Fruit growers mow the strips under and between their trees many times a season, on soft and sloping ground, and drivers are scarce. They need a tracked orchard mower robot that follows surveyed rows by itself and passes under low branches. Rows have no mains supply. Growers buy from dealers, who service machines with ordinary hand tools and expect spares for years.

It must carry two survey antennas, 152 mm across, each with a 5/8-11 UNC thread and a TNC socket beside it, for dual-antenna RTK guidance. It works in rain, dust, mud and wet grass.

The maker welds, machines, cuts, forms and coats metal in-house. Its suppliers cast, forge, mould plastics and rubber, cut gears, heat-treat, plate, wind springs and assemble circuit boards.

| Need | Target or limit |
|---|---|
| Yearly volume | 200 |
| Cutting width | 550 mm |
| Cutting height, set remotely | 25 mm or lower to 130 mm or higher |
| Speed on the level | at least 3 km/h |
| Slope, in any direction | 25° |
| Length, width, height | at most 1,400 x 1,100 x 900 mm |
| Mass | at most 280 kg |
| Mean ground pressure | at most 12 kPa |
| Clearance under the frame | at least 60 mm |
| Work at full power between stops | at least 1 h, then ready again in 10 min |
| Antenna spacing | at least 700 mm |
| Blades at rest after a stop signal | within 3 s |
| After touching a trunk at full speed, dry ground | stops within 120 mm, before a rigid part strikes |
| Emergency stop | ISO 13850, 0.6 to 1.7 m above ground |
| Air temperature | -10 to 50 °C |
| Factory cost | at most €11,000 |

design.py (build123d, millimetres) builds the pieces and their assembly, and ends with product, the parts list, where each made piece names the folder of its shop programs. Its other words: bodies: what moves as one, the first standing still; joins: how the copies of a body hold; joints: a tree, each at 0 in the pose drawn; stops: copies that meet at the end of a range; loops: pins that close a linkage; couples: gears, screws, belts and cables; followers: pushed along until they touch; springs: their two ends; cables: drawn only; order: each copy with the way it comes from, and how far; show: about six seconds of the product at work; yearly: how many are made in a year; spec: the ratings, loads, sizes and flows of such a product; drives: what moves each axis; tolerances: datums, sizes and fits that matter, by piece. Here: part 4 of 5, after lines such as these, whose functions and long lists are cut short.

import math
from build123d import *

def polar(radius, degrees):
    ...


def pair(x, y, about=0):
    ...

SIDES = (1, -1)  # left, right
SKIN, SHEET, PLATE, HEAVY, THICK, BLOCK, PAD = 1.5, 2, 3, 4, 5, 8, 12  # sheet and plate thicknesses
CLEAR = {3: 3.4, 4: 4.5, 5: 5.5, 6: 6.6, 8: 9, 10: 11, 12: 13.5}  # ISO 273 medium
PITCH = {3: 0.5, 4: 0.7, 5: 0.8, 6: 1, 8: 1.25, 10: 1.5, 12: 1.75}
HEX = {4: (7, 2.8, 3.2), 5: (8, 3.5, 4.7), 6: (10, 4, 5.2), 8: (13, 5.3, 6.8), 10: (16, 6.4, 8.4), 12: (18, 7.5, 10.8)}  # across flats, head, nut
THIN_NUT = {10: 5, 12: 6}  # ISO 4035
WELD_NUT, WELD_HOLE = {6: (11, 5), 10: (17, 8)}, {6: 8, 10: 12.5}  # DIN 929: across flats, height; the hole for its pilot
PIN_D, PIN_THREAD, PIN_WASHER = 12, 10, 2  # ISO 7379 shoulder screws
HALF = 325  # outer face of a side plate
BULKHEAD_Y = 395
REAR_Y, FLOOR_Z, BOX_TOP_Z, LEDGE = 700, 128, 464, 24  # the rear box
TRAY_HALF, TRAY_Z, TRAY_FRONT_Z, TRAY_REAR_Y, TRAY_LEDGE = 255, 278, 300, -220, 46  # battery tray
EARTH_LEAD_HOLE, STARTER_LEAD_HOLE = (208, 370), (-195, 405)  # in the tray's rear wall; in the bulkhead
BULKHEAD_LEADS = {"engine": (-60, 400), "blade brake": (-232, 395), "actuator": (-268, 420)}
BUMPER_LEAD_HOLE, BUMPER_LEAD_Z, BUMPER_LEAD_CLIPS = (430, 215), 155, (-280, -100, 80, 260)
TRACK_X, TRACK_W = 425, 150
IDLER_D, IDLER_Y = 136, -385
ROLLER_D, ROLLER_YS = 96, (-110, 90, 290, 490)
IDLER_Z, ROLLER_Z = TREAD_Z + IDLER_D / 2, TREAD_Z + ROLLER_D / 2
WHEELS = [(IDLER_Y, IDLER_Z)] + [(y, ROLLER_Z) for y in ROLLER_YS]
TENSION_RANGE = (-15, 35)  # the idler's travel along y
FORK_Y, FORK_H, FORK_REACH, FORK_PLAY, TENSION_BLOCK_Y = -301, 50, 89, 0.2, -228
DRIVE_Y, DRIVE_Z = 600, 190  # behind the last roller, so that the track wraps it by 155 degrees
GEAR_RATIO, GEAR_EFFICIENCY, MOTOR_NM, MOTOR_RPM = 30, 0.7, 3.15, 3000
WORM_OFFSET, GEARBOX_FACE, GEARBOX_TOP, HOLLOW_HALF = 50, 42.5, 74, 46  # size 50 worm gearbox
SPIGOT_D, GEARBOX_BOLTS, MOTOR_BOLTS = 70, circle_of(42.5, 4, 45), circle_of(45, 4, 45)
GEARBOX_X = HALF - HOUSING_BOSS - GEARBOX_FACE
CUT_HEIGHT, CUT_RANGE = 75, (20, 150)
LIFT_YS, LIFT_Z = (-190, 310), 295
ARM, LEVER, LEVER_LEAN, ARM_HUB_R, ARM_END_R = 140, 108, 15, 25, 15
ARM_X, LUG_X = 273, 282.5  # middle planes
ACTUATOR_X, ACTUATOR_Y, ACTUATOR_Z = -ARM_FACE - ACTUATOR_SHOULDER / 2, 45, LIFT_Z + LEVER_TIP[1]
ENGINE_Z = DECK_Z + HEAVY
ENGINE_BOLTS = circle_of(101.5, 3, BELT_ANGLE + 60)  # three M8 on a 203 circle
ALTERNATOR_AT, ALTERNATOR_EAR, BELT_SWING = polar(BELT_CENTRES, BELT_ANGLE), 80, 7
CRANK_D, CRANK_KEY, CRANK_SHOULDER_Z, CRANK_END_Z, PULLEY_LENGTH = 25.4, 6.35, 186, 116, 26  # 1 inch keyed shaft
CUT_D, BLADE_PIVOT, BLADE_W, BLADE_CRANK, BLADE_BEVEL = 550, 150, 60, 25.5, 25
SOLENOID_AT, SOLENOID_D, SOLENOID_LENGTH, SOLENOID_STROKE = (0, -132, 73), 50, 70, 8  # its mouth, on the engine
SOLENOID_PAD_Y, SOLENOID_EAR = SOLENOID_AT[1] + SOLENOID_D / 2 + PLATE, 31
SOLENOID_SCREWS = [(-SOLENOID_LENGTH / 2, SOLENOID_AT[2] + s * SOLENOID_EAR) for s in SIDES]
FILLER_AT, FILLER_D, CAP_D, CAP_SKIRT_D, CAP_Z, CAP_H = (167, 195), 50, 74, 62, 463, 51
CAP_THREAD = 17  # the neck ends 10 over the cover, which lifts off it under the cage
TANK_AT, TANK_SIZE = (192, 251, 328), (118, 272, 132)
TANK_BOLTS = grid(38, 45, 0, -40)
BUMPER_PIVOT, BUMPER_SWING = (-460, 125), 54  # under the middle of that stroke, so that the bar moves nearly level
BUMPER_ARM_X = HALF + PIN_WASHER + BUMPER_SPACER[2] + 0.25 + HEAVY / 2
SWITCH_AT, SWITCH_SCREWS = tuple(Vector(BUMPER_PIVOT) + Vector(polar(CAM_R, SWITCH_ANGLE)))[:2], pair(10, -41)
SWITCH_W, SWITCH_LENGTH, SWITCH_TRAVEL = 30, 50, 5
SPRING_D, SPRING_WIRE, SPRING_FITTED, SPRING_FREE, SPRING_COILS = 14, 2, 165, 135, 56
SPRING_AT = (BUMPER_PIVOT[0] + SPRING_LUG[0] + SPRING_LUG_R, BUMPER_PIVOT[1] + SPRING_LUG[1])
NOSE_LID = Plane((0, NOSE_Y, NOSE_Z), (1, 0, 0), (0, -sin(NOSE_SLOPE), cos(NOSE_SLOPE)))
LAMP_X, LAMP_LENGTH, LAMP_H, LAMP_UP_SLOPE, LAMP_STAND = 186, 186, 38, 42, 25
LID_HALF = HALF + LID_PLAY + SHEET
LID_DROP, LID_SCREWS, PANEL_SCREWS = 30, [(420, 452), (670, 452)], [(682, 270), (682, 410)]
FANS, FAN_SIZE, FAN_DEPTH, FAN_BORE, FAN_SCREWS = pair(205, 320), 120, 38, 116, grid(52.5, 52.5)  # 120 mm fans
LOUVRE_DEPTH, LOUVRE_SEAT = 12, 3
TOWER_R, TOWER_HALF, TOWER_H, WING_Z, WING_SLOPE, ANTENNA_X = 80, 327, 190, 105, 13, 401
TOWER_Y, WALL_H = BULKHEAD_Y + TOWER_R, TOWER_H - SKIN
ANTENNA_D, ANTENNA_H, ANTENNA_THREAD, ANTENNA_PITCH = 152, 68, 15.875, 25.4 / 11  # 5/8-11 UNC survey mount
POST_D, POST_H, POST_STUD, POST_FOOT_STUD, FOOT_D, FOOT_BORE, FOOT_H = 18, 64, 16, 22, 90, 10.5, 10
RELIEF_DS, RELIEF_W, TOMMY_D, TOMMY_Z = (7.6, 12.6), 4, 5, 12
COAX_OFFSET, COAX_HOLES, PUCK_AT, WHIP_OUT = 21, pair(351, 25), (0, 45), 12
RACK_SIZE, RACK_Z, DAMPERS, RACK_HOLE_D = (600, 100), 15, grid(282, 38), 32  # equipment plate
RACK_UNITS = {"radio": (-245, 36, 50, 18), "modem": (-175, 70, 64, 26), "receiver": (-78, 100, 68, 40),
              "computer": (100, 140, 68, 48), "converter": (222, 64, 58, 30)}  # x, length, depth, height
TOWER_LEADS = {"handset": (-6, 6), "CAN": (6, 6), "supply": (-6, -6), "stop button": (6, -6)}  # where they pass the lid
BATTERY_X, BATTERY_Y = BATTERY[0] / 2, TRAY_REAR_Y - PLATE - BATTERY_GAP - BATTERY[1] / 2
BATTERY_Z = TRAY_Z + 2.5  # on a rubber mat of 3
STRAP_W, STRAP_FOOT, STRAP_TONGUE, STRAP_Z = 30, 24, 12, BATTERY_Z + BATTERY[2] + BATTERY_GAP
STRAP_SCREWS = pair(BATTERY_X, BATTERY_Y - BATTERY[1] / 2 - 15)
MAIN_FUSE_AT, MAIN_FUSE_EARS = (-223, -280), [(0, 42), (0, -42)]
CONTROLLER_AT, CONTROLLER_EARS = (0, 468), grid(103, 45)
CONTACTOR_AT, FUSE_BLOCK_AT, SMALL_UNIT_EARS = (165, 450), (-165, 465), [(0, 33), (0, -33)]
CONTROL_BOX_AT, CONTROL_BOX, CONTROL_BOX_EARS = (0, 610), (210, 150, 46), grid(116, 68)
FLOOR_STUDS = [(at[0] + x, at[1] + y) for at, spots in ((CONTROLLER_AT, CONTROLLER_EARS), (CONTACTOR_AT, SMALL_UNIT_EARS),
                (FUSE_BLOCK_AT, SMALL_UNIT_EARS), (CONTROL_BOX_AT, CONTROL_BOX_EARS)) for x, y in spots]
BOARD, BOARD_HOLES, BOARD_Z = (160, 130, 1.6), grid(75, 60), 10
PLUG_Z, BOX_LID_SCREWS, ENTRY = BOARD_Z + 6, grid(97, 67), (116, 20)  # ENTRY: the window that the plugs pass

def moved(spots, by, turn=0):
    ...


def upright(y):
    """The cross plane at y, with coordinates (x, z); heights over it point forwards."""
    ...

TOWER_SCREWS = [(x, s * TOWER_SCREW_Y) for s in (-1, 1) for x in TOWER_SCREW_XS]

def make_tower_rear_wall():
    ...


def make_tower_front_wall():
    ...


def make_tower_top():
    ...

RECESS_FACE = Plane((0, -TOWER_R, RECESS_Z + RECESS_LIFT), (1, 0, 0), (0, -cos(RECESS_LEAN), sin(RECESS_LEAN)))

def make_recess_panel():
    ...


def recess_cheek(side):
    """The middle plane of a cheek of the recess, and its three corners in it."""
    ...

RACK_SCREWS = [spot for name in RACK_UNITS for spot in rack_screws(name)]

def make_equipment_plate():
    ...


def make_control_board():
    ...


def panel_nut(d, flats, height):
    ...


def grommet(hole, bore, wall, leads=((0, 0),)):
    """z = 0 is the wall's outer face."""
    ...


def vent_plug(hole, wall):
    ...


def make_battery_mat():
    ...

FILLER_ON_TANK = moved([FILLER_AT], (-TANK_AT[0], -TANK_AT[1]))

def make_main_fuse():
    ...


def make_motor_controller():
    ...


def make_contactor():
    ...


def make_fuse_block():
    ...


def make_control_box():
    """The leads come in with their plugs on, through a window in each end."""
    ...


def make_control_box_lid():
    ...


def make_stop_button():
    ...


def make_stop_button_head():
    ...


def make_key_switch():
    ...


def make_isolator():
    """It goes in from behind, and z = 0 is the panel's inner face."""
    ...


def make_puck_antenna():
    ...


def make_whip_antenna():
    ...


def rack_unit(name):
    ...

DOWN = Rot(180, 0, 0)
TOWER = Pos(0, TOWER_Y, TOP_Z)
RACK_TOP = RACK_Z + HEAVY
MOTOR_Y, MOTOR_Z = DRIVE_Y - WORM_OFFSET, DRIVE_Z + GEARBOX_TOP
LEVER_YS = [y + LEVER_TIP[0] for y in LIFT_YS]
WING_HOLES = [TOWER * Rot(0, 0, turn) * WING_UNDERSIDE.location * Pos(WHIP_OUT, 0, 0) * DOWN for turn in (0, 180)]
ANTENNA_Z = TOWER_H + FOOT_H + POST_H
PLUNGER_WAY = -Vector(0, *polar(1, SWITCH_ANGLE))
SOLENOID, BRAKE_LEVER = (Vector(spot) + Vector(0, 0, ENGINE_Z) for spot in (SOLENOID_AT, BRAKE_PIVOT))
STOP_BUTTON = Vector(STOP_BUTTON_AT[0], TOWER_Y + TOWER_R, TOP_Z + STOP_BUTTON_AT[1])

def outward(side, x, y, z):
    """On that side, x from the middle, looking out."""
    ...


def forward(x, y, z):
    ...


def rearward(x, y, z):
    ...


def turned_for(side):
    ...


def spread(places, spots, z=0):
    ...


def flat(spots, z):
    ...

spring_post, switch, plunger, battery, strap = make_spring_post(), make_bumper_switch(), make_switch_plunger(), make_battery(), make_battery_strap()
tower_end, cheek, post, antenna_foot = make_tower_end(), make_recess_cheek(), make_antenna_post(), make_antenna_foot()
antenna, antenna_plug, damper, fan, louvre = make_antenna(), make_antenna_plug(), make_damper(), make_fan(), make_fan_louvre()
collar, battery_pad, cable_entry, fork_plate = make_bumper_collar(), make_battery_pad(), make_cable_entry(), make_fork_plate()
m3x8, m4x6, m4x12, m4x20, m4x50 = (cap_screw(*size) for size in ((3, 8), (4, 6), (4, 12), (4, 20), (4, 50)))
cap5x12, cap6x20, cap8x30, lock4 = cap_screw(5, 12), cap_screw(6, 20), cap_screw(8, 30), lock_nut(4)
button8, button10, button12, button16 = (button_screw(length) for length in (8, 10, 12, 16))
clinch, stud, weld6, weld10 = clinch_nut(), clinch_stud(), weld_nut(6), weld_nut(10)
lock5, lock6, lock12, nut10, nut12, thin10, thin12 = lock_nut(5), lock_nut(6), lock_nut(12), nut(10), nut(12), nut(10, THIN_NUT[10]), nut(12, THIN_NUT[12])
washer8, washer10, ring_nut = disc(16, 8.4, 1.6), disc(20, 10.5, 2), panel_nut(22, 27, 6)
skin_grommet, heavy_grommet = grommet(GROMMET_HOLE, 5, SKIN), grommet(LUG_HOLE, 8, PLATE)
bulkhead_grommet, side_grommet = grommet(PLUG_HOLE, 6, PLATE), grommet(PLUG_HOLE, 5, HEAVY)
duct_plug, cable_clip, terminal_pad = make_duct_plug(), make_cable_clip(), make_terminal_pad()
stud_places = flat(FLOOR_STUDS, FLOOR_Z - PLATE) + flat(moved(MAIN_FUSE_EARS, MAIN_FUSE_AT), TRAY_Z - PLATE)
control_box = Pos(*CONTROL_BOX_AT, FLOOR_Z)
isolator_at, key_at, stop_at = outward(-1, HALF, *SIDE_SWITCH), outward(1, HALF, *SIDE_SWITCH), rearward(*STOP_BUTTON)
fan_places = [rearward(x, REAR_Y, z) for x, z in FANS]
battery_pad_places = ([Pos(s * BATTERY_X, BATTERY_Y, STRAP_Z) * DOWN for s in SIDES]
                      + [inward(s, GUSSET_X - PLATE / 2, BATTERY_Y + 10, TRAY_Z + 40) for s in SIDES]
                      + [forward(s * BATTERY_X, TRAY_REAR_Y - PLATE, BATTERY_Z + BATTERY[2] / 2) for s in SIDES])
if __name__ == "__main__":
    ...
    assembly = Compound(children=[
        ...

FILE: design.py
        *[outward(s, LID_HALF, y, z) * button12 for spots in (PANEL_SCREWS, LID_SCREWS) for s in SIDES for y, z in spots],  # Box screw

        TOWER * make_tower_front_wall(),  # Tower front wall-1
        TOWER * Rot(0, 0, 180) * make_tower_rear_wall(),  # Tower rear wall-1
        *[TOWER * turned_for(s) * tower_end for s in SIDES],  # Tower end
        TOWER * Pos(0, 0, WALL_H) * make_tower_top(),  # Tower top-1
        TOWER * RECESS_FACE.location * make_recess_panel(),  # Recess panel-1
        *[TOWER * recess_cheek(s)[0].location * cheek for s in SIDES],  # Recess cheek
        *[place * DOWN * weld10 for place in spread([TOWER], pair(ANTENNA_X, 0), WALL_H)],  # Post weld nut
        *[place * clinch for place in spread([TOWER], TOWER_SCREWS, SKIN)],  # Tower clinch nut
        *[place * DOWN * button10 for place in spread([TOWER], TOWER_SCREWS, -SHEET)],  # Tower screw
        *[place * antenna_foot for place in spread([TOWER], pair(ANTENNA_X, 0), TOWER_H)],  # Antenna foot
        *[place * post for place in spread([TOWER], pair(ANTENNA_X, 0), TOWER_H + FOOT_H)],  # Antenna post
        *[place * antenna for place in spread([TOWER], pair(ANTENNA_X, 0), ANTENNA_Z)],  # GNSS antenna
        *[place * antenna_plug for place in spread([TOWER], pair(ANTENNA_X - COAX_OFFSET, 0), ANTENNA_Z)],  # Antenna plug
        TOWER * Pos(*PUCK_AT, TOWER_H) * make_puck_antenna(),  # Puck antenna-1
        TOWER * Pos(*PUCK_AT, WALL_H) * DOWN * panel_nut(12, 16, 4),  # Puck nut-1
        WING_HOLES[1] * make_whip_antenna(),  # Whip antenna-1
        WING_HOLES[1] * Pos(0, 0, -SKIN) * DOWN * panel_nut(6, 10, 3),  # Whip nut-1
        WING_HOLES[0] * vent_plug(CLEAR[6], SKIN),  # Tower vent-1

        *[place * damper for place in spread([TOWER], DAMPERS)],  # Damper
        *[place * DOWN * button8 for place in spread([TOWER], DAMPERS, -SHEET)],  # Damper screw
        *[place * button10 for place in spread([TOWER], DAMPERS, RACK_TOP)],  # Plate screw
        TOWER * Pos(0, 0, RACK_Z) * make_equipment_plate(),  # Equipment plate-1
        TOWER * grommet(RACK_HOLE_D, 5, SHEET, TOWER_LEADS.values()),  # Lid grommet-1
        TOWER * Pos(RACK_UNITS["radio"][0], 0, RACK_TOP) * rack_unit("radio"),  # Handset receiver-1
        TOWER * Pos(RACK_UNITS["modem"][0], 0, RACK_TOP) * rack_unit("modem"),  # Modem-1
        TOWER * Pos(RACK_UNITS["receiver"][0], 0, RACK_TOP) * rack_unit("receiver"),  # RTK receiver-1
        TOWER * Pos(RACK_UNITS["computer"][0], 0, RACK_TOP) * rack_unit("computer"),  # Computer-1
        TOWER * Pos(RACK_UNITS["converter"][0], 0, RACK_TOP) * rack_unit("converter"),  # Converter-1
        *[place * m4x6 for place in spread([TOWER], RACK_SCREWS, RACK_TOP + 2)],  # Rack screw
        Pos(0, BATTERY_Y, TRAY_Z) * make_battery_mat(),  # Battery mat-1
        *[Pos(s * BATTERY_X, BATTERY_Y, BATTERY_Z) * battery for s in SIDES],  # Battery
        *[Pos(s * BATTERY_X, BATTERY_Y, TRAY_Z) * strap for s in SIDES],  # Battery strap
        *[place * battery_pad for place in battery_pad_places],  # Battery pad

        *[place * button10 for place in flat(STRAP_SCREWS, TRAY_Z + SHEET)],  # Strap screw
        Pos(*MAIN_FUSE_AT, TRAY_Z) * make_main_fuse(),  # Main fuse-1
        rearward(EARTH_LEAD_HOLE[0], TRAY_REAR_Y, EARTH_LEAD_HOLE[1]) * heavy_grommet,  # Tray grommet-1
        forward(STARTER_LEAD_HOLE[0], BULKHEAD_Y, STARTER_LEAD_HOLE[1]) * heavy_grommet,  # Starter grommet-1
        *[Pos(0, y, 0) * duct_plug for y in (TRAY_REAR_Y, BULKHEAD_Y)],  # Duct plug
        *[forward(x, BULKHEAD_Y, z) * bulkhead_grommet for x, z in BULKHEAD_LEADS.values()],  # Bulkhead grommet
        *[outward(s, HALF, *BUMPER_LEAD_HOLE) * side_grommet for s in SIDES],  # Side grommet
        Pos(*CONTROLLER_AT, FLOOR_Z) * make_motor_controller(),  # Motor controller-1
        Pos(*CONTACTOR_AT, FLOOR_Z) * make_contactor(),  # Contactor-1
        Pos(*FUSE_BLOCK_AT, FLOOR_Z) * make_fuse_block(),  # Fuse block-1
        control_box * make_control_box(),  # Control box-1
        *[control_box * Pos(s * (CONTROL_BOX[0] / 2 - 1.5), 0, PLUG_Z) * cable_entry for s in SIDES],  # Cable entry
        *[place * Pos(0, 0, PLATE + 3) * lock5 for place in stud_places],  # Unit nut
        control_box * Pos(0, 0, BOARD_Z) * make_control_board(),  # Control board-1
        *[place * m3x8 for place in spread([control_box], BOARD_HOLES, BOARD_Z + BOARD[2])],  # Board screw
        control_box * Pos(0, 0, CONTROL_BOX[2]) * make_control_box_lid(),  # Control box lid-1
        *[place * m4x12 for place in spread([control_box], BOX_LID_SCREWS, CONTROL_BOX[2] + 4)],  # Lid screw
        isolator_at * Pos(0, 0, -HEAVY) * make_isolator(),  # Isolator-1
        key_at * make_key_switch(),  # Key switch-1
        stop_at * make_stop_button(),  # Emergency stop button-1
        stop_at * make_stop_button_head(),  # Stop button head-1
        *[place * ring_nut for place in (isolator_at, key_at * Pos(0, 0, -HEAVY) * DOWN, stop_at * Pos(0, 0, -SKIN) * DOWN)],  # Panel nut
        *[place * Pos(0, 0, -SHEET) * DOWN * fan for place in fan_places],  # Fan
        *[place * louvre for place in fan_places],  # Fan louvre
        *[place * m4x50 for place in spread(fan_places, FAN_SCREWS, LOUVRE_SEAT)],  # Fan screw
        *[place * DOWN * lock4 for place in spread(fan_places, FAN_SCREWS, -SHEET - FAN_DEPTH)],  # Fan nut
    ])


# ================================================================ The product
RED, GREEN, LIGHT_GREY, DARK_GREY, BLACK = "#d3121c paint", "#1fc328 paint", "#bcbdb9 paint", "#3c3d3a paint", "#1a1c1f paint"
S235, S355, DC01, C45, ALLOY = "mild steel S235", "structural steel S355", "steel DC01", "steel C45", "aluminium 6061-T6"
ZINC, NAMES = "zinc steel", ("left", "right")
X, Y, Z = Vector(1, 0, 0), Vector(0, 1, 0), Vector(0, 0, 1)


def made(material, finish, *names, **more):
    return {name: {"folder": name.lower().replace(" ", "_"), "material": material, "finish": finish, **more} for name in names}


def standard(size, *names, **more):
    return {name: {"bought": size, **more} for name in names}


def unit(title, **parts):
    """The parts of one bought unit: name=(material, finish, grams, threads...)."""
    return {name.replace("_", " "): {"bought": title, "material": material, "finish": finish, "grams": grams, **({"threads": threads} if threads else {})}
            for name, (material, finish, grams, *threads) in parts.items()}


def thread(d, start, end, spots=((0, 0),), plane=Plane.XY, male=False, pitch=None):
    return [{"male": male, "d": d, "pitch": pitch or PITCH[d], "from": plane.from_local_coords((*spot, start)), "to": plane.from_local_coords((*spot, end))}
            for spot in spots]


def nos(piece, *numbers):
    return [f"{piece}-{number}" for number in numbers or (1,)]


def lot(piece, count, group=0):
    """That many copies of a piece, or a later group of as many."""
    return nos(piece, *range(group * count + 1, (group + 1) * count + 1))


def one_of(*pieces, number=1):
    return [f"{piece}-{number}" for piece in pieces]


def joined(kind, firsts, seconds):
    """Pairs the two lists; a single copy meets every copy of the other list."""
    count = max(len(firsts), len(seconds))
    return [[firsts[k * len(firsts) // count], seconds[k * len(seconds) // count], kind] for k in range(count)]


def put(copies, way=None, travel=40):
    return {"put": copies, "from": way, "travel": travel} if way else {"put": copies}


def each_side(piece, count, travel=40, inside=False):
    return [put(lot(piece, count, k), X * (-s if inside else s), travel) for k, s in enumerate(SIDES)]


def aside(name, steps, way=None, travel=40, path=None):
    """A group that is built on the bench, and then put in."""
    return [{"group": name, "steps": steps}, {"put": [f"@{name}"], "path": path} if path else put([f"@{name}"], way, travel)]


def hinge(name, on, moves, at, axis, **more):
    return {"name": name, "type": "hinge", "on": on, "moves": moves, "at": at, "axis": axis, **more}


def slide(name, on, moves, at, axis, travel, **more):
    return {"name": name, "type": "slide", "on": on, "moves": moves, "at": at, "axis": axis, "range": travel, **more}


ALUMINIUM, PLASTIC, STEEL, BOLT, RACE, RUBBER = "aluminium A380", "PA6-GF30", C45, "alloy steel 42CrMo4", "bearing steel 100Cr6", "rubber EPDM"
PIECES = {
    **made(S355, DARK_GREY, "Left side plate", "Right side plate"),
    **made(S235, DARK_GREY, "Rear tub", "Front member", "Rear member", "Seal bar", "Battery tray", "Tray gusset", "Cable duct",
           "Tank shelf", "Actuator bracket", "Cage pad", "Guard boss"),
    **made(S235, BLACK, "Track beam", "Tension block", "Outrigger", "Outrigger flange", "Torque tube", "Lift tube", "Hoop front leg", "Hoop front slope",
           "Hoop top", "Hoop rear slope", "Hoop rear leg", "Cross tube", "Hoop foot", "Foot plate"),
    **made(S355, BLACK, "Lift arm", "Tie rod"),
    **made(S355, ZINC, "Blade carrier", "End washer"),
    **made(S235, ZINC, "Tension fork", "Lift spacer", "Carrier spacer", "Battery strap"),
    **made("free-cutting steel 11SMnPb30", ZINC, "Dirt shield", "Bumper spacer"),
    **made(C45, ZINC, "Wheel axle", "Drive shaft", "Sprocket hub", "Lift rod", "Cutter hub"),
    **made(C45, BLACK, "Idler", "Road roller", "Sprocket"),
    **made(C45, "blackened steel", "Blade bush"),
    **made(S235, RED, "Deck pan", "Engine plate", "Deck baffle", "Deck lug", "Flap strip"),
    **made(S355, "#d9dadc paint", "Bumper bar", "Bumper collar", "Bumper arm"),
    **made(DC01, RED, "Nose cover", "Belt guard"),
    **made(DC01, LIGHT_GREY, "Guard", "Top cover", "Rear lid", "Rear panel"),
    **made(DC01, GREEN, "Tower front wall", "Tower rear wall", "Tower end", "Tower top", "Recess panel", "Recess cheek"),
    **made("stainless steel 304", "stainless steel", "Lamp bracket", "Bumper spring"),
    **made("wear steel 450 HB", BLACK, "Swing blade"),
    **made(ALLOY, "aluminium", "Bearing housing"),
    **made(ALLOY, "aluminium", "Antenna post", threads=thread(10, -RELIEF_W, -POST_FOOT_STUD, male=True)
           + thread(ANTENNA_THREAD, POST_H + RELIEF_W, POST_H + POST_STUD, male=True, pitch=ANTENNA_PITCH)),
    **made(ALLOY, "#1d2a20 paint", "Antenna foot"),
    **made("aluminium 5052-H32", "aluminium", "Equipment plate"),
    **made(RUBBER, "black rubber", "Flap"),
    **made("FR4", "green", "Control board"),
    **made(S235, ZINC, "Fork plate"),

    **unit("rubber track 150 x 72 x 35, steel cored", Track=("rubber NR", "#262321 rubber", 11000)),
    **unit("worm gearbox size 50, 30:1, hollow bore 25, with lip seals",
           Gearbox=(ALUMINIUM, "#2f5f9e paint", 2300, *thread(6, GEARBOX_TOP, GEARBOX_TOP - 13, moved(MOTOR_BOLTS, (0, -WORM_OFFSET))),
                    *thread(8, GEARBOX_FACE, GEARBOX_FACE - 16, GEARBOX_BOLTS, Plane.YZ), *thread(8, -GEARBOX_FACE, 16 - GEARBOX_FACE, GEARBOX_BOLTS, Plane.YZ)),
           Worm_wheel=("phosphor bronze", "bronze", 800), Worm=(STEEL, "steel", 400)),
    **unit("brushless motor 24 V 1000 W 3000 rpm 3.2 N m, IP65, with Hall sensors, encoder and spring brake 4 N m",
           Drive_motor=(ALUMINIUM, "aluminium", 2400), Motor_rotor=(STEEL, "steel", 1100), Motor_brake=(STEEL, "black paint", 800)),
    **unit("linear actuator 24 V 60 W 2500 N, stroke 100, 8 mm/s, self-locking screw, limit switches and potentiometer",
           Actuator=(ALUMINIUM, "#2b2c2e paint", 1300), Actuator_rod=("stainless steel 304", "stainless steel", 250)),
    **unit("petrol engine 224 cc 4.4 kW, governed at 3000 rpm, vertical shaft, 24 V starter, automatic choke, pulse fuel pump, "
           "spring-applied flywheel brake 7 N m, spark arrester and tachometer pick-up",
           Engine=(ALUMINIUM, "aluminium", 8000, *thread(8, 0, 22, ENGINE_BOLTS), *thread(5, 0, -14, SOLENOID_SCREWS, upright(SOLENOID_PAD_Y))),
           Engine_shroud=(PLASTIC, "black plastic", 1400), Silencer=(DC01, "blackened steel", 900), Brake_lever=(S235, ZINC, 20),
           Crankshaft=(STEEL, "steel", 4700, *thread(10, CRANK_END_Z - ENGINE_Z, CRANK_END_Z - ENGINE_Z + 30))),
    **unit("pull solenoid 24 V 20 W, continuous duty, 35 N over 8 mm, IP65", Brake_solenoid=(S235, ZINC, 720), Solenoid_plunger=("stainless steel 430", "stainless steel", 95)),
    **unit("fan 120 x 38, 24 V 15 W, 280 m3/h, IP68", Fan=("PBT-GF30", "black plastic", 330)),
    **unit("louvred fan cover 120 with filter mat", Fan_louvre=("ASA", "black plastic", 70)),
    **unit("alternator 28 V 55 A with regulator and SPZ pulley 60",
           Alternator=(ALUMINIUM, "aluminium", 3000, *thread(8, 0, 14, [(0, s * ALTERNATOR_EAR) for s in SIDES])), Alternator_rotor=(STEEL, "steel", 1900)),
    **unit("V-pulley SPZ 120, bore 25.4 with keyway", Engine_pulley=("cast iron", "blackened steel", 900)),
    **unit("V-belt XPZ 722", Alternator_belt=("rubber CR", "black rubber", 50)),
    **unit("fuel tank 3.7 l with tap, pick-up tube and inserts", Fuel_tank=("HDPE", "black plastic", 560, *thread(6, 0, 12, TANK_BOLTS),
           *thread(FILLER_D, CAP_Z + CAP_THREAD - TANK_AT[2], CAP_Z - TANK_AT[2], FILLER_ON_TANK, male=True, pitch=4))),
    **unit("vented fuel cap", Fuel_cap=("PA6", "black plastic", 50, *thread(FILLER_D, 0, CAP_THREAD, pitch=4))),
    **unit("sealed lead-acid battery 12 V 20 Ah, upright M5 tabs", Battery=("ABS", "black plastic", 6000)),
    **unit("main fuse 150 A 32 V in its holder", Main_fuse=(PLASTIC, "black plastic", 90)),
    **unit("two-channel brushless motor controller 24 V 2 x 100 A, CAN, IP66", Motor_controller=(ALUMINIUM, "aluminium", 1500)),
    **unit("sealed contactor 200 A, coil 24 V 6 W", Contactor=(PLASTIC, "black plastic", 400)),
    **unit("fuse block 32 V with negative bus and covered studs, fuses 80 A, 15 A and 5 A", Fuse_block=(PLASTIC, "black plastic", 190)),
    **unit("enclosure IP65 210 x 150 x 46 with two entry windows",
           Control_box=("ASA", "light grey plastic", 240, *thread(4, CONTROL_BOX[2], CONTROL_BOX[2] - 14, BOX_LID_SCREWS), *thread(3, BOARD_Z, 2, BOARD_HOLES))),
    **unit("enclosure lid 210 x 150 with gasket", Control_box_lid=("PC", "clear", 130)),
    **unit("split cable transit block 116 x 20, seven leads", Cable_entry=(RUBBER, "black rubber", 20)),
    **unit("battery isolator switch 200 A", Isolator=(PLASTIC, "red plastic", 180, *thread(22, 0, 14, male=True, pitch=1.5))),
    **unit("key switch 22 mm, 24 V 16 A", Key_switch=(PLASTIC, "black plastic", 60, *thread(22, 0, -16, male=True, pitch=1.5))),
    **unit("emergency stop button 22 mm, latching, normally closed, 24 V 10 A",
           Emergency_stop_button=(PLASTIC, "yellow plastic", 45, *thread(22, 0, -16, male=True, pitch=1.5)), Stop_button_head=(PLASTIC, "red plastic", 15)),
    **unit("panel nut M22 x 1.5", Panel_nut=(PLASTIC, "black plastic", 3, *thread(22, 0, 6, pitch=1.5))),
    **unit("roller plunger limit switch IP67, normally closed, positive opening at 1.5, travel 5, 24 V 5 A", Bumper_switch=(ALUMINIUM, "#1a1c1f paint", 90), Switch_plunger=("stainless steel 304", "stainless steel", 12)),
    **unit("LED light bar 24 V 18 W, IP67",
           Lamp=(ALUMINIUM, "#15161a paint", 330, *thread(6, LAMP_LENGTH / 2, LAMP_LENGTH / 2 - 11, plane=Plane.YZ), *thread(6, -LAMP_LENGTH / 2, 11 - LAMP_LENGTH / 2, plane=Plane.YZ)),
           Lamp_reflector=("PC", "#2fa7b0 plastic", 25), Lamp_lens=("PC", "clear", 10)),
    **unit("sealed three-way connector", Lamp_junction=(PLASTIC, "black plastic", 20, *thread(6, 0, -12))),
    **unit("GNSS survey antenna 152 mm, 5/8-11, with TNC plug",
           GNSS_antenna=("ASA", "white plastic", 400, *thread(ANTENNA_THREAD, 0, POST_STUD + 3, pitch=ANTENNA_PITCH)), Antenna_plug=(PLASTIC, "black plastic", 15)),
    **unit("4G puck antenna", Puck_antenna=("ASA", "white plastic", 30, *thread(12, 0, -12, male=True, pitch=1))),
    **unit("panel nut M12 x 1", Puck_nut=("stainless steel 304", "stainless steel", 3, *thread(12, 0, 4, pitch=1))),
    **unit("whip antenna 2.4 GHz, bulkhead mount", Whip_antenna=("TPU", "black plastic", 10, *thread(6, 0, -9, male=True, pitch=0.75))),
    **unit("panel nut M6 x 0.75", Whip_nut=("stainless steel 304", "stainless steel", 1, *thread(6, 0, 3, pitch=0.75))),
    **unit("snap-in breather vent 6.6", Tower_vent=("TPE", "#1fc328 plastic", 1)),
    **unit("rubber mount 20 x 15, M6", Damper=("rubber NR", "black rubber", 15, *thread(6, 0, 6.5), *thread(6, RACK_Z, RACK_Z - 6.5))),
    **unit("handset receiver 2.4 GHz, 5 V, with aerial socket", Handset_receiver=("ABS", "black plastic", 30)),
    **unit("4G modem 12 V 3 W, with aerial socket", Modem=(ALUMINIUM, "dark grey paint", 150)),
    **unit("dual-antenna RTK receiver with gyro, 12 V 3 W", RTK_receiver=(ALUMINIUM, "#2a46b8 paint", 300)),
    **unit("fanless industrial computer 12 V 15 W, CAN and RS232", Computer=(ALUMINIUM, "black paint", 600)),
    **unit("DC converter 24 V to 12 V 5 A", Converter=(ALUMINIUM, "aluminium", 200)),
    **unit("shoulder screw ISO 7379 12 x 10, M10, thread lock", Link_pin=(BOLT, ZINC, 34, *thread(PIN_THREAD, 0, -16, male=True))),
    **unit("shoulder screw ISO 7379 12 x 20, M10, thread lock", Actuator_pin=(BOLT, ZINC, 43, *thread(PIN_THREAD, 0, -16, male=True))),
    **unit("shoulder screw ISO 7379 12 x 10, M10, thread lock", Bumper_pin=(BOLT, ZINC, 34, *thread(PIN_THREAD, 0, -16, male=True))),
    **unit("spring anchor M6", Spring_post=("stainless steel 304", "stainless steel", 11, *thread(6, 0, -12, male=True))),
    **unit("weld nut DIN 929 M10", Post_weld_nut=(S235, "steel", 10, *thread(10, -0.6, WELD_NUT[10][1]))),
    **standard("weld nut DIN 929 M6", "Box weld nut", "Rail weld nut", "Tub weld nut", "Tray weld nut", "Front weld nut", "Deck weld nut",
               material=S235, finish=DARK_GREY, grams=3, threads=thread(6, -0.6, WELD_NUT[6][1])),
    **unit("sealed ball bearing 6204-2RS C3, 20 x 47 x 14", Wheel_bearing_inner_ring=(RACE, "steel", 36), Wheel_bearing_outer_ring=(RACE, "steel", 70)),
    **unit("sealed ball bearing 6205-2RS C3, 25 x 52 x 15", Drive_bearing_inner_ring=(RACE, "steel", 46), Drive_bearing_outer_ring=(RACE, "steel", 84)),
    **unit("self-adhesive EPDM foam strip 8 x 6, 1.3 m", Panel_seal=("foam", "black foam", 8)),
    **unit("self-adhesive EPDM foam strip 8 x 6, 1.9 m", Lid_seal=("foam", "black foam", 12)),
    **unit("self-adhesive rubber mat 342 x 70 x 3", Battery_mat=(RUBBER, "black rubber", 85)),
    **unit("flanged plain bush 20 x 23, PTFE lined", Shaft_bush=("phosphor bronze", "bronze", 11)),
    **unit("flanged plain bush 12 x 14, PTFE lined", Pin_bush=("phosphor bronze", "bronze", 4)),
    **unit("parallel key DIN 6885 A 8 x 7 x 32", Drive_key=(STEEL, "steel", 13)),
    **unit("parallel key 6.35 x 6.35 x 60", Crank_key=(STEEL, "steel", 19)),
    **unit("ribbed tube plug 80 x 40", Foot_plug=("LDPE", "black plastic", 13)),
    **unit("ribbed tube plug 30", Bumper_plug=("TPE", "#d9dadc plastic", 4)),
    **unit("grommet 12, panel 1.5", Skin_grommet=(RUBBER, "black rubber", 1)),
    **unit("push-in cable clip for a 5 lead, hole 6.6", Cable_clip=("PA6", "black plastic", 1)),
    **unit("split cable transit block 34 x 24, three leads", Duct_plug=(RUBBER, "black rubber", 10)),
    **unit("self-adhesive insulating pad 60 x 22 x 2", Terminal_pad=(RUBBER, "black rubber", 3)),
    **unit("self-adhesive EPDM foam pad 60 x 30 x 8", Battery_pad=("foam", "black foam", 2)),
    **standard("split grommet 16, panel 3", "Tray grommet", "Starter grommet", material=RUBBER, finish="black rubber", grams=2),
    **unit("split grommet 22, panel 3", Bulkhead_grommet=(RUBBER, "black rubber", 3)),
    **unit("split grommet 22, panel 4", Side_grommet=(RUBBER, "black rubber", 4)),
    **unit("split grommet 32, panel 2, four leads", Lid_grommet=(RUBBER, "black rubber", 3)),

    **standard("CLINCH M6", "Nose clinch nut", "Tower clinch nut"),
    **standard("STUD M5x15", "Unit stud"),
    **standard("ISO7089 M8", "Alternator washer"),
    **standard("ISO7089 M10", "Idler washer", "Bumper washer"),
    **standard("ISO4032 M10", "Bumper nut"),
    **standard("ISO4032 M12", "Tension nut"),
    **standard("ISO4035 M10", "Link pin nut", "Actuator pin nut"),
    **standard("ISO4035 M12", "Fork nut", "Tension lock nut"),
    **standard("ISO10511 M4", "Fan nut"),
    **standard("ISO7040 M5", "Unit nut"),
    **standard("ISO7040 M6", "Flap lock nut", "Post lock nut"),
    **standard("ISO7040 M12", "Blade lock nut"),
    **standard("ISO4017 M6x12 thread lock", "Tank bolt"),
    **standard("ISO4017 M6x20", "Flap bolt"),
    **standard("ISO4017 M8x16 thread lock", "Housing bolt", "Cage bolt"),
    **standard("ISO4017 M8x20 thread lock", "Alternator bolt"),
    **standard("ISO4017 M8x25 thread lock", "Sprocket bolt", "Engine bolt", "Carrier bolt"),
    **standard("ISO4017 M10x16 thread lock", "Outrigger bolt"),
    **standard("ISO4017 M10x20 thread lock", "Roller bolt", "Idler bolt"),
    **standard("ISO4017 M10x25 thread lock", "Shaft bolt"),
    **standard("ISO4017 M10x45 thread lock", "Cutter bolt"),
    **standard("ISO4017 M12x25 thread lock", "Rod bolt"),
    **standard("ISO4017 M12x35", "Blade bolt"),
    **standard("ISO4017 M12x100", "Tension screw"),
    **standard("ISO4762 M3x8", "Board screw"),
    **standard("ISO4762 M4x6 nylon patch", "Rack screw"),
    **standard("ISO4762 M4x12", "Lid screw"),
    **standard("ISO4762 M4x20 thread lock", "Switch screw"),
    **standard("ISO4762 M4x50", "Fan screw"),
    **standard("ISO4762 M5x12 thread lock", "Solenoid screw"),
    **standard("ISO4762 M6x20 thread lock", "Motor screw"),
    **standard("ISO4762 M8x30 thread lock", "Gearbox screw"),
    **standard("ISO7380 M6x8 thread lock", "Damper screw"),
    **standard("ISO7380 M6x10 thread lock", "Nose screw", "Bracket screw", "Junction screw", "Cover screw", "Tower screw", "Plate screw", "Strap screw"),
    **standard("ISO7380 M6x12 thread lock", "Guard screw", "Lamp screw", "Ear screw", "Box screw"),
    **standard("ISO7380 M6x16 thread lock", "Belt guard screw"),
}

# ---------------------------------------------------------------- Bodies and joints
ENGINE = one_of("Engine", "Engine shroud", "Silencer")
BODIES = {
    "frame": nos("Left side plate"),
    "front shaft": lot("Lift arm", 2) + nos("Lift tube") + lot("Shaft bush", 2) + lot("Pin bush", 2) + one_of("Link pin", "Link pin nut", number=5)
    + one_of("Actuator pin", "Actuator pin nut"),
    "rear shaft": lot("Lift arm", 2, 1) + nos("Lift tube", 2) + lot("Shaft bush", 2, 1) + lot("Pin bush", 2, 1) + one_of("Link pin", "Link pin nut", number=6),
    "tie rod": nos("Tie rod") + lot("Pin bush", 2, 2),
    "actuator": nos("Actuator"),
    "actuator rod": nos("Actuator rod"),
    "deck": ENGINE + one_of("Deck pan", "Engine plate", "Alternator", "Alternator belt", "Belt guard", "Brake solenoid") + lot("Deck baffle", 2) + lot("Deck lug", 4)
    + lot("Solenoid screw", 2) + lot("Link pin", 4) + lot("Link pin nut", 4) + lot("Engine bolt", 3) + lot("Alternator washer", 2) + lot("Alternator bolt", 2)
    + lot("Belt guard screw", 4) + lot("Deck weld nut", 4) + lot("Flap", 2) + lot("Flap strip", 2) + lot("Flap bolt", 10) + lot("Flap lock nut", 10),
    "cutter": one_of("Crankshaft", "Crank key", "Engine pulley", "Cutter hub", "Carrier spacer", "Cutter bolt") + nos("End washer", 5)
    + lot("Blade carrier", 2) + lot("Carrier bolt", 4) + lot("Blade bush", 2) + lot("Blade bolt", 2) + lot("Blade lock nut", 2),
    "blade 1": nos("Swing blade"),
    "blade 2": nos("Swing blade", 2),
    "alternator rotor": nos("Alternator rotor"),
    "brake lever": nos("Brake lever"),
    "brake plunger": nos("Solenoid plunger"),
    "bumper": nos("Bumper bar") + lot("Bumper collar", 2) + lot("Bumper arm", 2) + lot("Bumper plug", 2),
    "stop button": nos("Stop button head"),
}


def actuator_stroke(cut_height):
    """How far the actuator's rod is out, from where it is drawn."""
    tip = Vector(LIFT_YS[0], LIFT_Z) + Vector(polar(LEVER, 90 + LEVER_LEAN - math.degrees(math.asin((cut_height - CUT_HEIGHT) / ARM))))
    return round((tip - Vector(ACTUATOR_Y, ACTUATOR_Z)).length - (ACTUATOR_Y - LEVER_YS[0]), 1)


LIFT_STROKE = [actuator_stroke(CUT_RANGE[1]), actuator_stroke(CUT_RANGE[0])]
JOINTS = [
    hinge("front shaft", "frame", "front shaft", (0, LIFT_YS[0], LIFT_Z), X),
    hinge("rear shaft", "frame", "rear shaft", (0, LIFT_YS[1], LIFT_Z), X),
    hinge("deck pins", "front shaft", "deck", (0, LIFT_YS[0] - ARM, LIFT_Z), X),
    hinge("tie rod pin", "front shaft", "tie rod", (LUG_X, LEVER_YS[0], ACTUATOR_Z), X),
    hinge("actuator eye", "frame", "actuator", (ACTUATOR_X, ACTUATOR_Y, ACTUATOR_Z), X),
    slide("deck lift", "actuator", "actuator rod", (ACTUATOR_X, LEVER_YS[0] + 110, ACTUATOR_Z), -Y, LIFT_STROKE),
    hinge("cutter", "deck", "cutter", (0, 0, ENGINE_Z), -Z),
    hinge("alternator", "deck", "alternator rotor", (*ALTERNATOR_AT, ENGINE_Z), -Z),
    *[hinge(f"blade {k + 1}", "cutter", f"blade {k + 1}", (s * BLADE_PIVOT, 0, CUT_HEIGHT + BLADE_CRANK), Z, slack=True) for k, s in enumerate(SIDES)],
    slide("blade brake", "deck", "brake plunger", SOLENOID, X, [0, SOLENOID_STROKE], holds_by=one_of("Brake solenoid", "Solenoid plunger")),
    hinge("brake lever", "deck", "brake lever", BRAKE_LEVER, Z),
    hinge("bumper", "frame", "bumper", (0, *BUMPER_PIVOT), -X, range=[0, BUMPER_SWING]),
    slide("stop button", "frame", "stop button", STOP_BUTTON, -Y, [0, 4],
          holds_by=one_of("Emergency stop button", "Stop button head")),
]
LOOPS = [
    {"between": ["rear shaft", "deck"], "at": (0, LIFT_YS[1] - ARM, LIFT_Z), "axis": X},
    {"between": ["rear shaft", "tie rod"], "at": (LUG_X, LEVER_YS[1], ACTUATOR_Z), "axis": X},
    {"between": ["front shaft", "actuator rod"], "at": (ACTUATOR_X, LEVER_YS[0], ACTUATOR_Z), "axis": X},
    {"between": ["brake lever", "brake plunger"], "type": "slot", "at": (BRAKE_LEVER.X, SOLENOID.Y, BRAKE_LEVER.Z + HEAVY / 2), "axis": Z, "along": Y},
]
COUPLES = [{"follows": "alternator", "drive": "cutter", "between": one_of("Alternator rotor", "Engine pulley"), "belt": "Alternator belt-1"}]
DRIVES = [
    # The actuator has no brake: its screw locks itself
    {"joint": "deck lift", "by": one_of("Actuator", "Actuator rod"), "rated": 2500, "peak": 3000, "speed": 8, "brake": True},
    # Flywheel brake and engine drag, 9 N m, stop the 0.07 kg m2 of flywheel, cutter and alternator in 2.5 s
    {"joint": "cutter", "by": one_of("Engine", "Crankshaft"), "rated": 13, "peak": 14.5, "speed": 3000 * 6, "brake": True},
]
STOPS = [{"joint": "bumper", "at": at, "between": ["Bumper arm-1", "Bumper pin-2"]} for at in (0, BUMPER_SWING)]
FOLLOWERS, SPRINGS = [], []
TRACK_NM = round(MOTOR_NM * GEAR_RATIO * GEAR_EFFICIENCY)
NUTS_BACK = -int((TENSION_BLOCK_Y - FORK_Y - PAD - HEX[12][2] - 2 * THIN_NUT[12]) / PITCH[12] * 360)  # run back to the fork

for k, (s, side) in enumerate(zip(SIDES, NAMES)):
    n, wheel = k + 1, k * len(WHEELS)
    BODIES[f"{side} sprocket"] = (one_of("Drive shaft", "Worm wheel", "Drive bearing inner ring", "Sprocket hub", "Sprocket", number=n) + lot("Drive key", 2, k)
                                  + lot("Sprocket bolt", 4, k) + nos("End washer", n, n + 2) + nos("Shaft bolt", n, n + 2))
    BODIES[f"{side} rotor"] = one_of("Motor rotor", "Worm", number=n)
    BODIES[f"{side} tensioner"] = (one_of("Tension fork", "Fork plate", "Tension screw", "Fork nut", number=n) + nos("Wheel axle", wheel + 1) + lot("Dirt shield", 2, wheel)
                                   + lot("Wheel bearing inner ring", 2, wheel) + lot("Idler washer", 2, k) + lot("Idler bolt", 2, k))
    BODIES[f"{side} tension nuts"] = one_of("Tension nut", "Tension lock nut", number=n)
    BODIES[f"{side} idler"] = nos("Idler", n) + lot("Wheel bearing outer ring", 2, wheel)
    BODIES[f"{side} plunger"] = nos("Switch plunger", n)
    JOINTS += [
        hinge(f"{side} track", "frame", f"{side} sprocket", (s * TRACK_X, DRIVE_Y, DRIVE_Z), X),
        hinge(f"{side} motor", "frame", f"{side} rotor", (s * GEARBOX_X, MOTOR_Y, MOTOR_Z), Z),
        # The travel ahead of the drawn place takes up the track's stretch. The idler's bolts are slackened to move it, and then clamp it too
        slide(f"{side} tensioner", "frame", f"{side} tensioner", (s * TRACK_X, IDLER_Y, IDLER_Z), Y, TENSION_RANGE, after={f"{side} tension nuts": NUTS_BACK},
              holds_by=one_of("Tension nut", "Tension block", number=n)),
        {"name": f"{side} tension nuts", "type": "screw", "on": f"{side} tensioner", "moves": f"{side} tension nuts", "at": (s * TRACK_X, TENSION_BLOCK_Y, IDLER_Z),
         "axis": Y, "pitch": PITCH[12], "range": [NUTS_BACK, 0]},
        hinge(f"{side} idler", f"{side} tensioner", f"{side} idler", (s * TRACK_X, IDLER_Y, IDLER_Z), X),
        slide(f"{side} plunger", "frame", f"{side} plunger", (s * (HALF + 8), *SWITCH_AT), PLUNGER_WAY, [-SWITCH_TRAVEL, 0]),
    ]
    COUPLES += [
        {"follows": f"{side} motor", "drive": f"{side} track", "ratio": GEAR_RATIO, "between": one_of("Worm", "Worm wheel", number=n), "unit": True},
        {"follows": f"{side} idler", "drive": f"{side} track", "between": one_of("Idler", "Sprocket", number=n), "belt": f"Track-{n}"},
    ]
    for r, y in enumerate(ROLLER_YS):
        name, copy = f"{side} roller {r + 1}", f"Road roller-{k * len(ROLLER_YS) + r + 1}"
        BODIES[name] = [copy] + lot("Wheel bearing outer ring", 2, wheel + r + 1)
        JOINTS.append(hinge(name, "frame", name, (s * TRACK_X, y, ROLLER_Z), X))
        COUPLES.append({"follows": name, "drive": f"{side} track", "between": [copy, f"Sprocket-{n}"], "belt": f"Track-{n}"})
    DRIVES.append({"joint": f"{side} track", "by": one_of("Drive motor", "Motor rotor", number=n), "rated": TRACK_NM, "peak": 2 * TRACK_NM,
                   "speed": MOTOR_RPM * 6 / GEAR_RATIO, "brake": True})
    STOPS += [{"joint": f"{side} tensioner", "at": at, "between": [f"Idler bolt-{2 * n}", f"Track beam-{n}"]} for at in TENSION_RANGE]
    FOLLOWERS.append({"joint": f"{side} plunger", "between": one_of("Switch plunger", "Bumper arm", number=n), "toward": 1})
    SPRINGS.append({"copy": f"Bumper spring-{n}", "from": ["bumper", (s * BUMPER_ARM_X, *SPRING_AT)],
                    "to": ["frame", (s * BUMPER_ARM_X, SPRING_AT[0] + SPRING_FITTED, SPRING_AT[1])]})

# ---------------------------------------------------------------- Joins: MAG fillet welds; nuts are projection welded, the tower's skins TIG welded
SIDE_PLATES, TOWER_WALLS = one_of("Left side plate", "Right side plate"), one_of("Tower front wall", "Tower rear wall")
HOOP = ("Hoop front leg", "Hoop front slope", "Hoop top", "Hoop rear slope", "Hoop rear leg")
ALL_WHEELS = [copy for k in range(2) for copy in nos("Idler", k + 1) + lot("Road roller", 4, k)]
TRAY_STUDS = nos("Unit stud", len(FLOOR_STUDS) + 1, len(FLOOR_STUDS) + 2)
JOINS = [
    *joined("weld", SIDE_PLATES, nos("Rear tub")),
    *joined("weld", SIDE_PLATES, nos("Front member")),
    *joined("weld", SIDE_PLATES, nos("Rear member")),
    *joined("weld", SIDE_PLATES, lot("Cage pad", 4)),
    *joined("weld", SIDE_PLATES, lot("Box weld nut", 8)),
    *joined("weld", SIDE_PLATES, lot("Rail weld nut", 2)),
    *joined("weld", nos("Front member"), nos("Battery tray") + lot("Guard boss", 2) + lot("Front weld nut", 4)),
    *joined("weld", nos("Battery tray"), lot("Tray gusset", 2) + nos("Cable duct") + lot("Tray weld nut", 4)),
    *joined("weld", nos("Rear tub"), one_of("Cable duct", "Tank shelf", "Rear member", "Seal bar") + lot("Tub weld nut", 3)),
    *joined("weld", nos("Right side plate"), nos("Actuator bracket")),
    *joined("weld", lot("Track beam", 2), lot("Tension block", 2)),
    *joined("weld", lot("Track beam", 2), lot("Outrigger", 4)),
    *joined("weld", lot("Outrigger", 4), lot("Outrigger flange", 4)),
    *joined("weld", lot("Outrigger", 4), lot("Torque tube", 2)),
    *joined("weld", nos("Engine plate"), lot("Deck weld nut", 4)),
    *joined("weld", lot("Lift tube", 2), lot("Lift arm", 4)),
    *joined("weld", nos("Deck pan"), nos("Engine plate") + lot("Deck baffle", 2) + lot("Deck lug", 4)),
    *[join for a, b in zip(HOOP, HOOP[1:]) for join in joined("weld", lot(a, 2), lot(b, 2))],
    *joined("weld", nos("Hoop foot", 1, 3, 2, 4), lot(HOOP[0], 2) + lot(HOOP[-1], 2)),
    *joined("weld", lot("Hoop foot", 4), lot("Foot plate", 4)),
    *joined("weld", lot("Cross tube", 2), lot(HOOP[1], 2) + lot(HOOP[2], 2)),
    *joined("weld", nos("Bumper bar"), lot("Bumper collar", 2)),
    *joined("weld", lot("Bumper collar", 2), lot("Bumper arm", 2)),
    *joined("weld", nos("Tower top"), TOWER_WALLS + nos("Recess panel") + lot("Post weld nut", 2)),
    *joined("weld", TOWER_WALLS, lot("Tower end", 2) * 2),
    *joined("weld", nos("Tower front wall"), one_of("Tower rear wall", "Recess panel") + lot("Recess cheek", 2)),
    *joined("weld", nos("Recess panel"), lot("Recess cheek", 2)),
    *joined("press", ALL_WHEELS, lot("Wheel bearing outer ring", 20)),
    *joined("press", lot("Drive shaft", 2), lot("Drive bearing inner ring", 2)),
    *joined("press", lot("Lift arm", 4), lot("Shaft bush", 4)),
    *joined("press", lot("Lift arm", 4) + nos("Tie rod") * 2, lot("Pin bush", 6)),
    *joined("press", nos("Nose cover"), lot("Nose clinch nut", 8)),
    *joined("press", nos("Rear tub"), lot("Unit stud", len(FLOOR_STUDS)) + nos("Duct plug", 2)),
    *joined("press", nos("Battery tray"), TRAY_STUDS + nos("Duct plug")),
    *joined("press", TOWER_WALLS, lot("Tower clinch nut", 6)),
    *joined("press", nos("Control box"), lot("Cable entry", 2)),
    *joined("press", lot("Hoop foot", 4), lot("Foot plug", 4)),
    *joined("press", nos("Bumper bar"), lot("Bumper plug", 2)),
    *joined("glue", nos("Rear panel"), nos("Panel seal")),
    *joined("glue", nos("Rear lid"), nos("Lid seal")),
    *joined("glue", nos("Nose cover"), lot("Terminal pad", 3)),
    *joined("glue", lot("Battery strap", 2) + lot("Tray gusset", 2), lot("Battery pad", 4)),
    *joined("glue", nos("Battery tray"), nos("Battery mat") + lot("Battery pad", 2, 2)),
    *joined("snap", nos("Nose cover") + nos("Tower top"), lot("Skin grommet", 4)),
    *joined("snap", SIDE_PLATES, lot("Cable clip", 8)),
    *joined("snap", SIDE_PLATES, lot("Side grommet", 2)),
    *joined("snap", nos("Rear tub"), lot("Bulkhead grommet", 3) + nos("Starter grommet")),
    *joined("snap", one_of("Rear lid", "Battery tray", "Tower end"), one_of("Lid grommet", "Tray grommet", "Tower vent")),
]


# ---------------------------------------------------------------- Order of assembly
# Each weldment is coated once it is welded, before anything is bolted to it.
def wheel_steps(k):
    """The k-th wheel with its axle, bearings and shields."""
    steps = [put([ALL_WHEELS[k]])]
    for end, s in enumerate(SIDES):
        steps += [put(one_of("Wheel bearing inner ring", "Wheel bearing outer ring", number=2 * k + end + 1), X * s)]
        steps += [put(nos("Wheel axle", k + 1), -X, 110)] if s > 0 else []
    return steps + [put(nos("Dirt shield", 2 * k + end + 1), X * s, 15) for end, s in enumerate(SIDES)]


def track_unit_steps(k):
    n, s, side, first = k + 1, SIDES[k], NAMES[k], k * len(WHEELS)
    steps = [put(nos("Track beam", n)), put(nos("Tension block", n), -Z, 100), put(lot("Outrigger", 2, k), -s * X),
             put(nos("Torque tube", n), -s * X), put(lot("Outrigger flange", 2, k), -s * X)]
    steps += aside(f"{side} fork", [put(nos("Tension fork", n)), put(nos("Tension screw", n), -Y, 180),
                                    *[put(nos(piece, n), Y, 100) for piece in ("Fork plate", "Fork nut", "Tension lock nut", "Tension nut")]], -Y, 220)
    steps += aside(f"{side} idler", wheel_steps(first), -Y, 120)
    for end, way in enumerate(SIDES):
        steps += [put(nos(piece, 2 * k + end + 1), X * way, 30) for piece in ("Idler washer", "Idler bolt")]
    for r in range(1, len(WHEELS)):
        steps += aside(f"{side} roller {r}", wheel_steps(first + r), -Z, 100)
        steps += [put(nos("Roller bolt", 8 * k + 2 * r + end - 1), X * way, 25) for end, way in enumerate(SIDES)]
    return aside(f"{side} track unit", steps, -Z, 160) + [put(lot("Outrigger bolt", 8, k), -s * X, 30)]


def drive_steps(k):
    n, out, side = k + 1, X * SIDES[k], NAMES[k]
    key_way = Y * SIDES[k]
    return [
        put(nos("Bearing housing", n), out), put(lot("Housing bolt", 4, k), -out, 30),
        *aside(f"{side} gearmotor", [put(one_of("Gearbox", "Worm", "Worm wheel", number=n)),
                                     put(one_of("Drive motor", "Motor rotor", "Motor brake", number=n), Z, 60),
                                     put(lot("Motor screw", 4, k), Z, 30)], path=[-20 * out, 400 * Z]),
        put(lot("Gearbox screw", 4, k), out),
        *aside(f"{side} shaft", [put(nos("Drive shaft", n)), put(one_of("Drive bearing inner ring", "Drive bearing outer ring", number=n), out, 70),
                                 put(lot("Drive key", 2, k), key_way, 15)], out, 180),
        put(nos("End washer", n + 2), -out, 15), put(nos("Shaft bolt", n + 2), -out, 35),
        put(nos("Sprocket hub", n), out, 60), put(nos("Sprocket", n), out, 30), put(lot("Sprocket bolt", 4, k), out, 35),
        put(nos("End washer", n), out, 15), put(nos("Shaft bolt", n), out, 35),
    ]


def lift_shaft_steps(k):
    ends = lambda piece, travel=30: [put(nos(piece, 2 * k + end + 1), X * s, travel) for end, s in enumerate(SIDES)]
    steps = [put(nos("Lift tube", k + 1)), *ends("Lift arm"), *ends("Shaft bush"), *ends("Pin bush"), put(nos("Lift rod", k + 1), X, 660), *ends("Lift spacer", 50)]
    return aside(("front shaft", "rear shaft")[k], steps, -Z, 380) + ends("Rod bolt")


def battery_steps(k):
    """The strap's tongue goes into its slot, and the strap is swung down onto the battery."""
    name, swing = f"{NAMES[k]} strap", {"at": (0, TRAY_REAR_Y - PLATE, STRAP_Z + 1), "axis": X, "angle": -3}
    return [put(nos("Battery", k + 1), Z, 200), {"group": name, "steps": [put(nos("Battery strap", k + 1)), put(nos("Battery pad", k + 1), -Z, 10)]},
            {"put": [f"@{name}"], "turn": swing, "path": [-7 * Y, 200 * Z]}]


def hoop_steps(k):
    n, out = k + 1, X * SIDES[k]
    return [*[put(nos(piece, n), out) for piece in (HOOP[2], HOOP[1], HOOP[3], HOOP[0], HOOP[4])],
            put(lot("Hoop foot", 2, k), -Z), put(lot("Foot plate", 2, k), -out, 20)]


LID_UP, WING_OUT = NOSE_LID.z_dir, [Plane(place).z_dir for place in WING_HOLES]
ORDER = [
    put(nos("Rear tub")), put(lot("Unit stud", len(FLOOR_STUDS)) + lot("Tub weld nut", 3), -Z, 20), put(nos("Seal bar"), Y), put(nos("Rear member"), -Z),
    put(nos("Left side plate"), X), put(nos("Front member"), -Y), put(nos("Right side plate"), -X),
    *each_side("Box weld nut", 4, 15, inside=True), put(lot("Rail weld nut", 2), -Z, 15), put(lot("Front weld nut", 4), Y, 30), put(lot("Guard boss", 2), -Y),
    *aside("tray", [put(nos("Battery tray")), *each_side("Tray gusset", 1, 80), put(TRAY_STUDS + lot("Tray weld nut", 4), -Z, 20)], Y),
    put(nos("Cable duct"), -Z), put(nos("Tank shelf"), -Y), put(nos("Actuator bracket"), Z), *each_side("Cage pad", 2),
    *lift_shaft_steps(0), *lift_shaft_steps(1),
    *aside("tie rod", [put(nos("Tie rod")), put(lot("Pin bush", 2, 2), -X, 15)], X, 60), put(nos("Link pin", 5, 6), X),
    {"put": nos("Link pin nut", 5, 6), "path": [-8.5 * X, 30 * Y, 100 * Z]},
    put(one_of("Actuator", "Actuator rod"), Z, 150), put(nos("Actuator pin"), -X, 50), put(nos("Actuator pin", 2), X, 50),
    {"put": nos("Actuator pin nut"), "path": [8.5 * X, 30 * Y, 100 * Z]}, put(nos("Actuator pin nut", 2), -X, 12),
    *drive_steps(0), *drive_steps(1),
    {"put": nos("Fuel tank"), "path": [-20 * Y, 150 * Z]}, put(lot("Tank bolt", 4), -Z, 20),

    *[put(one_of("Bumper switch", "Switch plunger", number=k + 1), X * s) for k, s in enumerate(SIDES)], *each_side("Switch screw", 2, 30),
    *each_side("Spring post", 1), *each_side("Post lock nut", 1, 15, inside=True), *each_side("Cable clip", 4, 15),
    *each_side("Bumper washer", 2, 15), *each_side("Bumper spacer", 2, 15),
    *aside("bumper", [put(nos("Bumper bar")), *each_side("Bumper collar", 1, 80), *each_side("Bumper arm", 1, 80), *each_side("Bumper plug", 1, 20)], -Y, 180),
    *each_side("Bumper pin", 2), *each_side("Bumper nut", 2, 20, inside=True), *each_side("Bumper spring", 1, 20),
    *track_unit_steps(0), *track_unit_steps(1),
    *aside("deck", [
        put(nos("Deck pan")), put(nos("Engine plate"), Z), put(lot("Deck weld nut", 4), Z), put(lot("Deck baffle", 2), -Z, 130), put(lot("Deck lug", 4), Z),
        put(ENGINE + one_of("Crankshaft", "Brake lever"), Z, 100), put(lot("Engine bolt", 3), -Z),
        put(one_of("Brake solenoid", "Solenoid plunger"), -Y), put(lot("Solenoid screw", 2), -Y, 20),
        put(one_of("Alternator", "Alternator rotor"), Z, 60), put(lot("Alternator washer", 2), -Z, 10), put(lot("Alternator bolt", 2), -Z),
        put(nos("Crank key"), X, 15), put(nos("Engine pulley"), -Z, 130),
        {"put": nos("Alternator belt"), "in_place": "wound"},  # endless: laid over the pulleys with the alternator swung in
        put(nos("Belt guard"), -Z, 130), put(lot("Belt guard screw", 4), -Z, 20),
        *aside("cutter", [put(nos("Cutter hub")), put(nos("Blade carrier"), -Z), put(nos("Carrier spacer") + lot("Blade bush", 2), -Z),
                          put(lot("Swing blade", 2), -Z), put(nos("Blade carrier", 2), -Z), put(lot("Carrier bolt", 4) + lot("Blade bolt", 2), -Z),
                          put(lot("Blade lock nut", 2), Z, 25)], -Z, 110),
        put(nos("End washer", 5), -Z), put(nos("Cutter bolt"), -Z, 60),
        *[put(lot(piece, count, k), Y * -s * way, 30) for k, s in enumerate(SIDES)
          for piece, count, way in (("Flap", 1, 1), ("Flap strip", 1, 1), ("Flap bolt", 5, 1), ("Flap lock nut", 5, -1))],
    ], -Z, 460),
    *[{"put": nos("Link pin", k + 1), "path": [-28 * s * X, 220 * Z]} for k, s in enumerate(SIDES)],
    *[{"put": nos("Link pin", k + 3), "path": [-30 * s * X, -70 * Y, 8 * s * X, 220 * Z]} for k, s in enumerate(SIDES)],
    *[{"put": nos("Link pin nut", k + 1, k + 3), "path": [9 * s * X, 25 * Y, -7 * s * X, 220 * Z]} for k, s in enumerate(SIDES)],
    put(nos("Battery mat"), Z, 200), put(nos("Battery pad", 3), -X, 10), put(nos("Battery pad", 4), X, 10), put(lot("Battery pad", 2, 2), -Y, 10),
    *battery_steps(0), *battery_steps(1),
    put(lot("Strap screw", 2), Z, 20), put(nos("Main fuse"), Z, 200),
    put(nos("Isolator"), X, 50), put(nos("Key switch"), X, 60), put(nos("Panel nut"), -X, 50), put(nos("Panel nut", 2), -X, 60),
    *aside("control box", [put(nos("Control box")), put(nos("Control board"), Z, 50), put(lot("Board screw", 4), Z, 15)], Z, 350),
    put(one_of("Motor controller", "Contactor", "Fuse block"), Z, 350), put(lot("Unit nut", len(FLOOR_STUDS) + 2), Z, 20),
    # The finished harness is laid and plugged in here; the split blocks and grommets then close round it
    put(nos("Tray grommet"), Y, 15), put(lot("Bulkhead grommet", 3) + nos("Starter grommet"), -Y, 15), *each_side("Side grommet", 1, 15),
    put(nos("Duct plug"), -Y, 15), put(nos("Duct plug", 2), Y, 15), *each_side("Cable entry", 1, 15),
    put(nos("Control box lid"), Z), put(lot("Lid screw", 4), Z, 20),
    *aside("rear panel", [put(nos("Rear panel")), put(nos("Panel seal"), -Y), put(lot("Fan louvre", 2), Y), put(lot("Fan", 2), -Y),
                          put(lot("Fan screw", 8), Y, 70), put(lot("Fan nut", 8), -Y, 15)], Y, 70),
    *each_side("Box screw", 2, 20),
    *aside("lid", [
        put(nos("Rear lid")), put(nos("Lid seal"), -Z), put(nos("Lid grommet"), Z, 10), put(lot("Damper", 4), Z), put(lot("Damper screw", 4), -Z, 15),
        put(nos("Equipment plate"), Z), put(lot("Plate screw", 4), Z, 15),
        put(one_of("Handset receiver", "Modem", "RTK receiver", "Computer", "Converter"), Z), put(lot("Rack screw", 10), Z, 15),
        *aside("tower", [
            put(nos("Tower top")), put(lot("Post weld nut", 2), -Z),
            *aside("front wall", [put(nos("Tower front wall")), put(lot("Tower clinch nut", 3), Z, 10)], -Z),
            put(nos("Recess panel"), Y), put(lot("Recess cheek", 2), Y), put(lot("Tower end", 2), Y, 170),
            *aside("rear wall", [put(nos("Tower rear wall")), put(lot("Tower clinch nut", 3, 1), Z, 10)], Y, 90),
            put(lot("Skin grommet", 2, 1) + nos("Puck antenna"), Z, 20), put(nos("Puck nut"), -Z, 20), put(nos("Tower vent"), WING_OUT[0], 10),
            put(one_of("Emergency stop button", "Stop button head"), Y, 60), put(nos("Panel nut", 3), -Y, 60),
            put(nos("Whip antenna"), WING_OUT[1], 15), {"put": nos("Whip nut"), "path": [-15 * WING_OUT[1], 60 * X, -140 * Z]},
        ], Z, 100),
        put(lot("Tower screw", 6), -Z, 20),
    ], Z, 60),
    *[put(lot("Box screw", 2, k + 2), X * s, 20) for k, s in enumerate(SIDES)],
    *aside("cage", [put(lot("Cross tube", 2)), *hoop_steps(0), *hoop_steps(1), *each_side("Foot plug", 2, 20)], path=[50 * Z, -1100 * Y]),
    *each_side("Cage bolt", 8, 20),
    {"put": nos("Top cover"), "path": [13 * Z, -850 * Y]}, put(nos("Cover screw", *range(5, 10)), Z, 20), put(nos("Fuel cap"), Z),
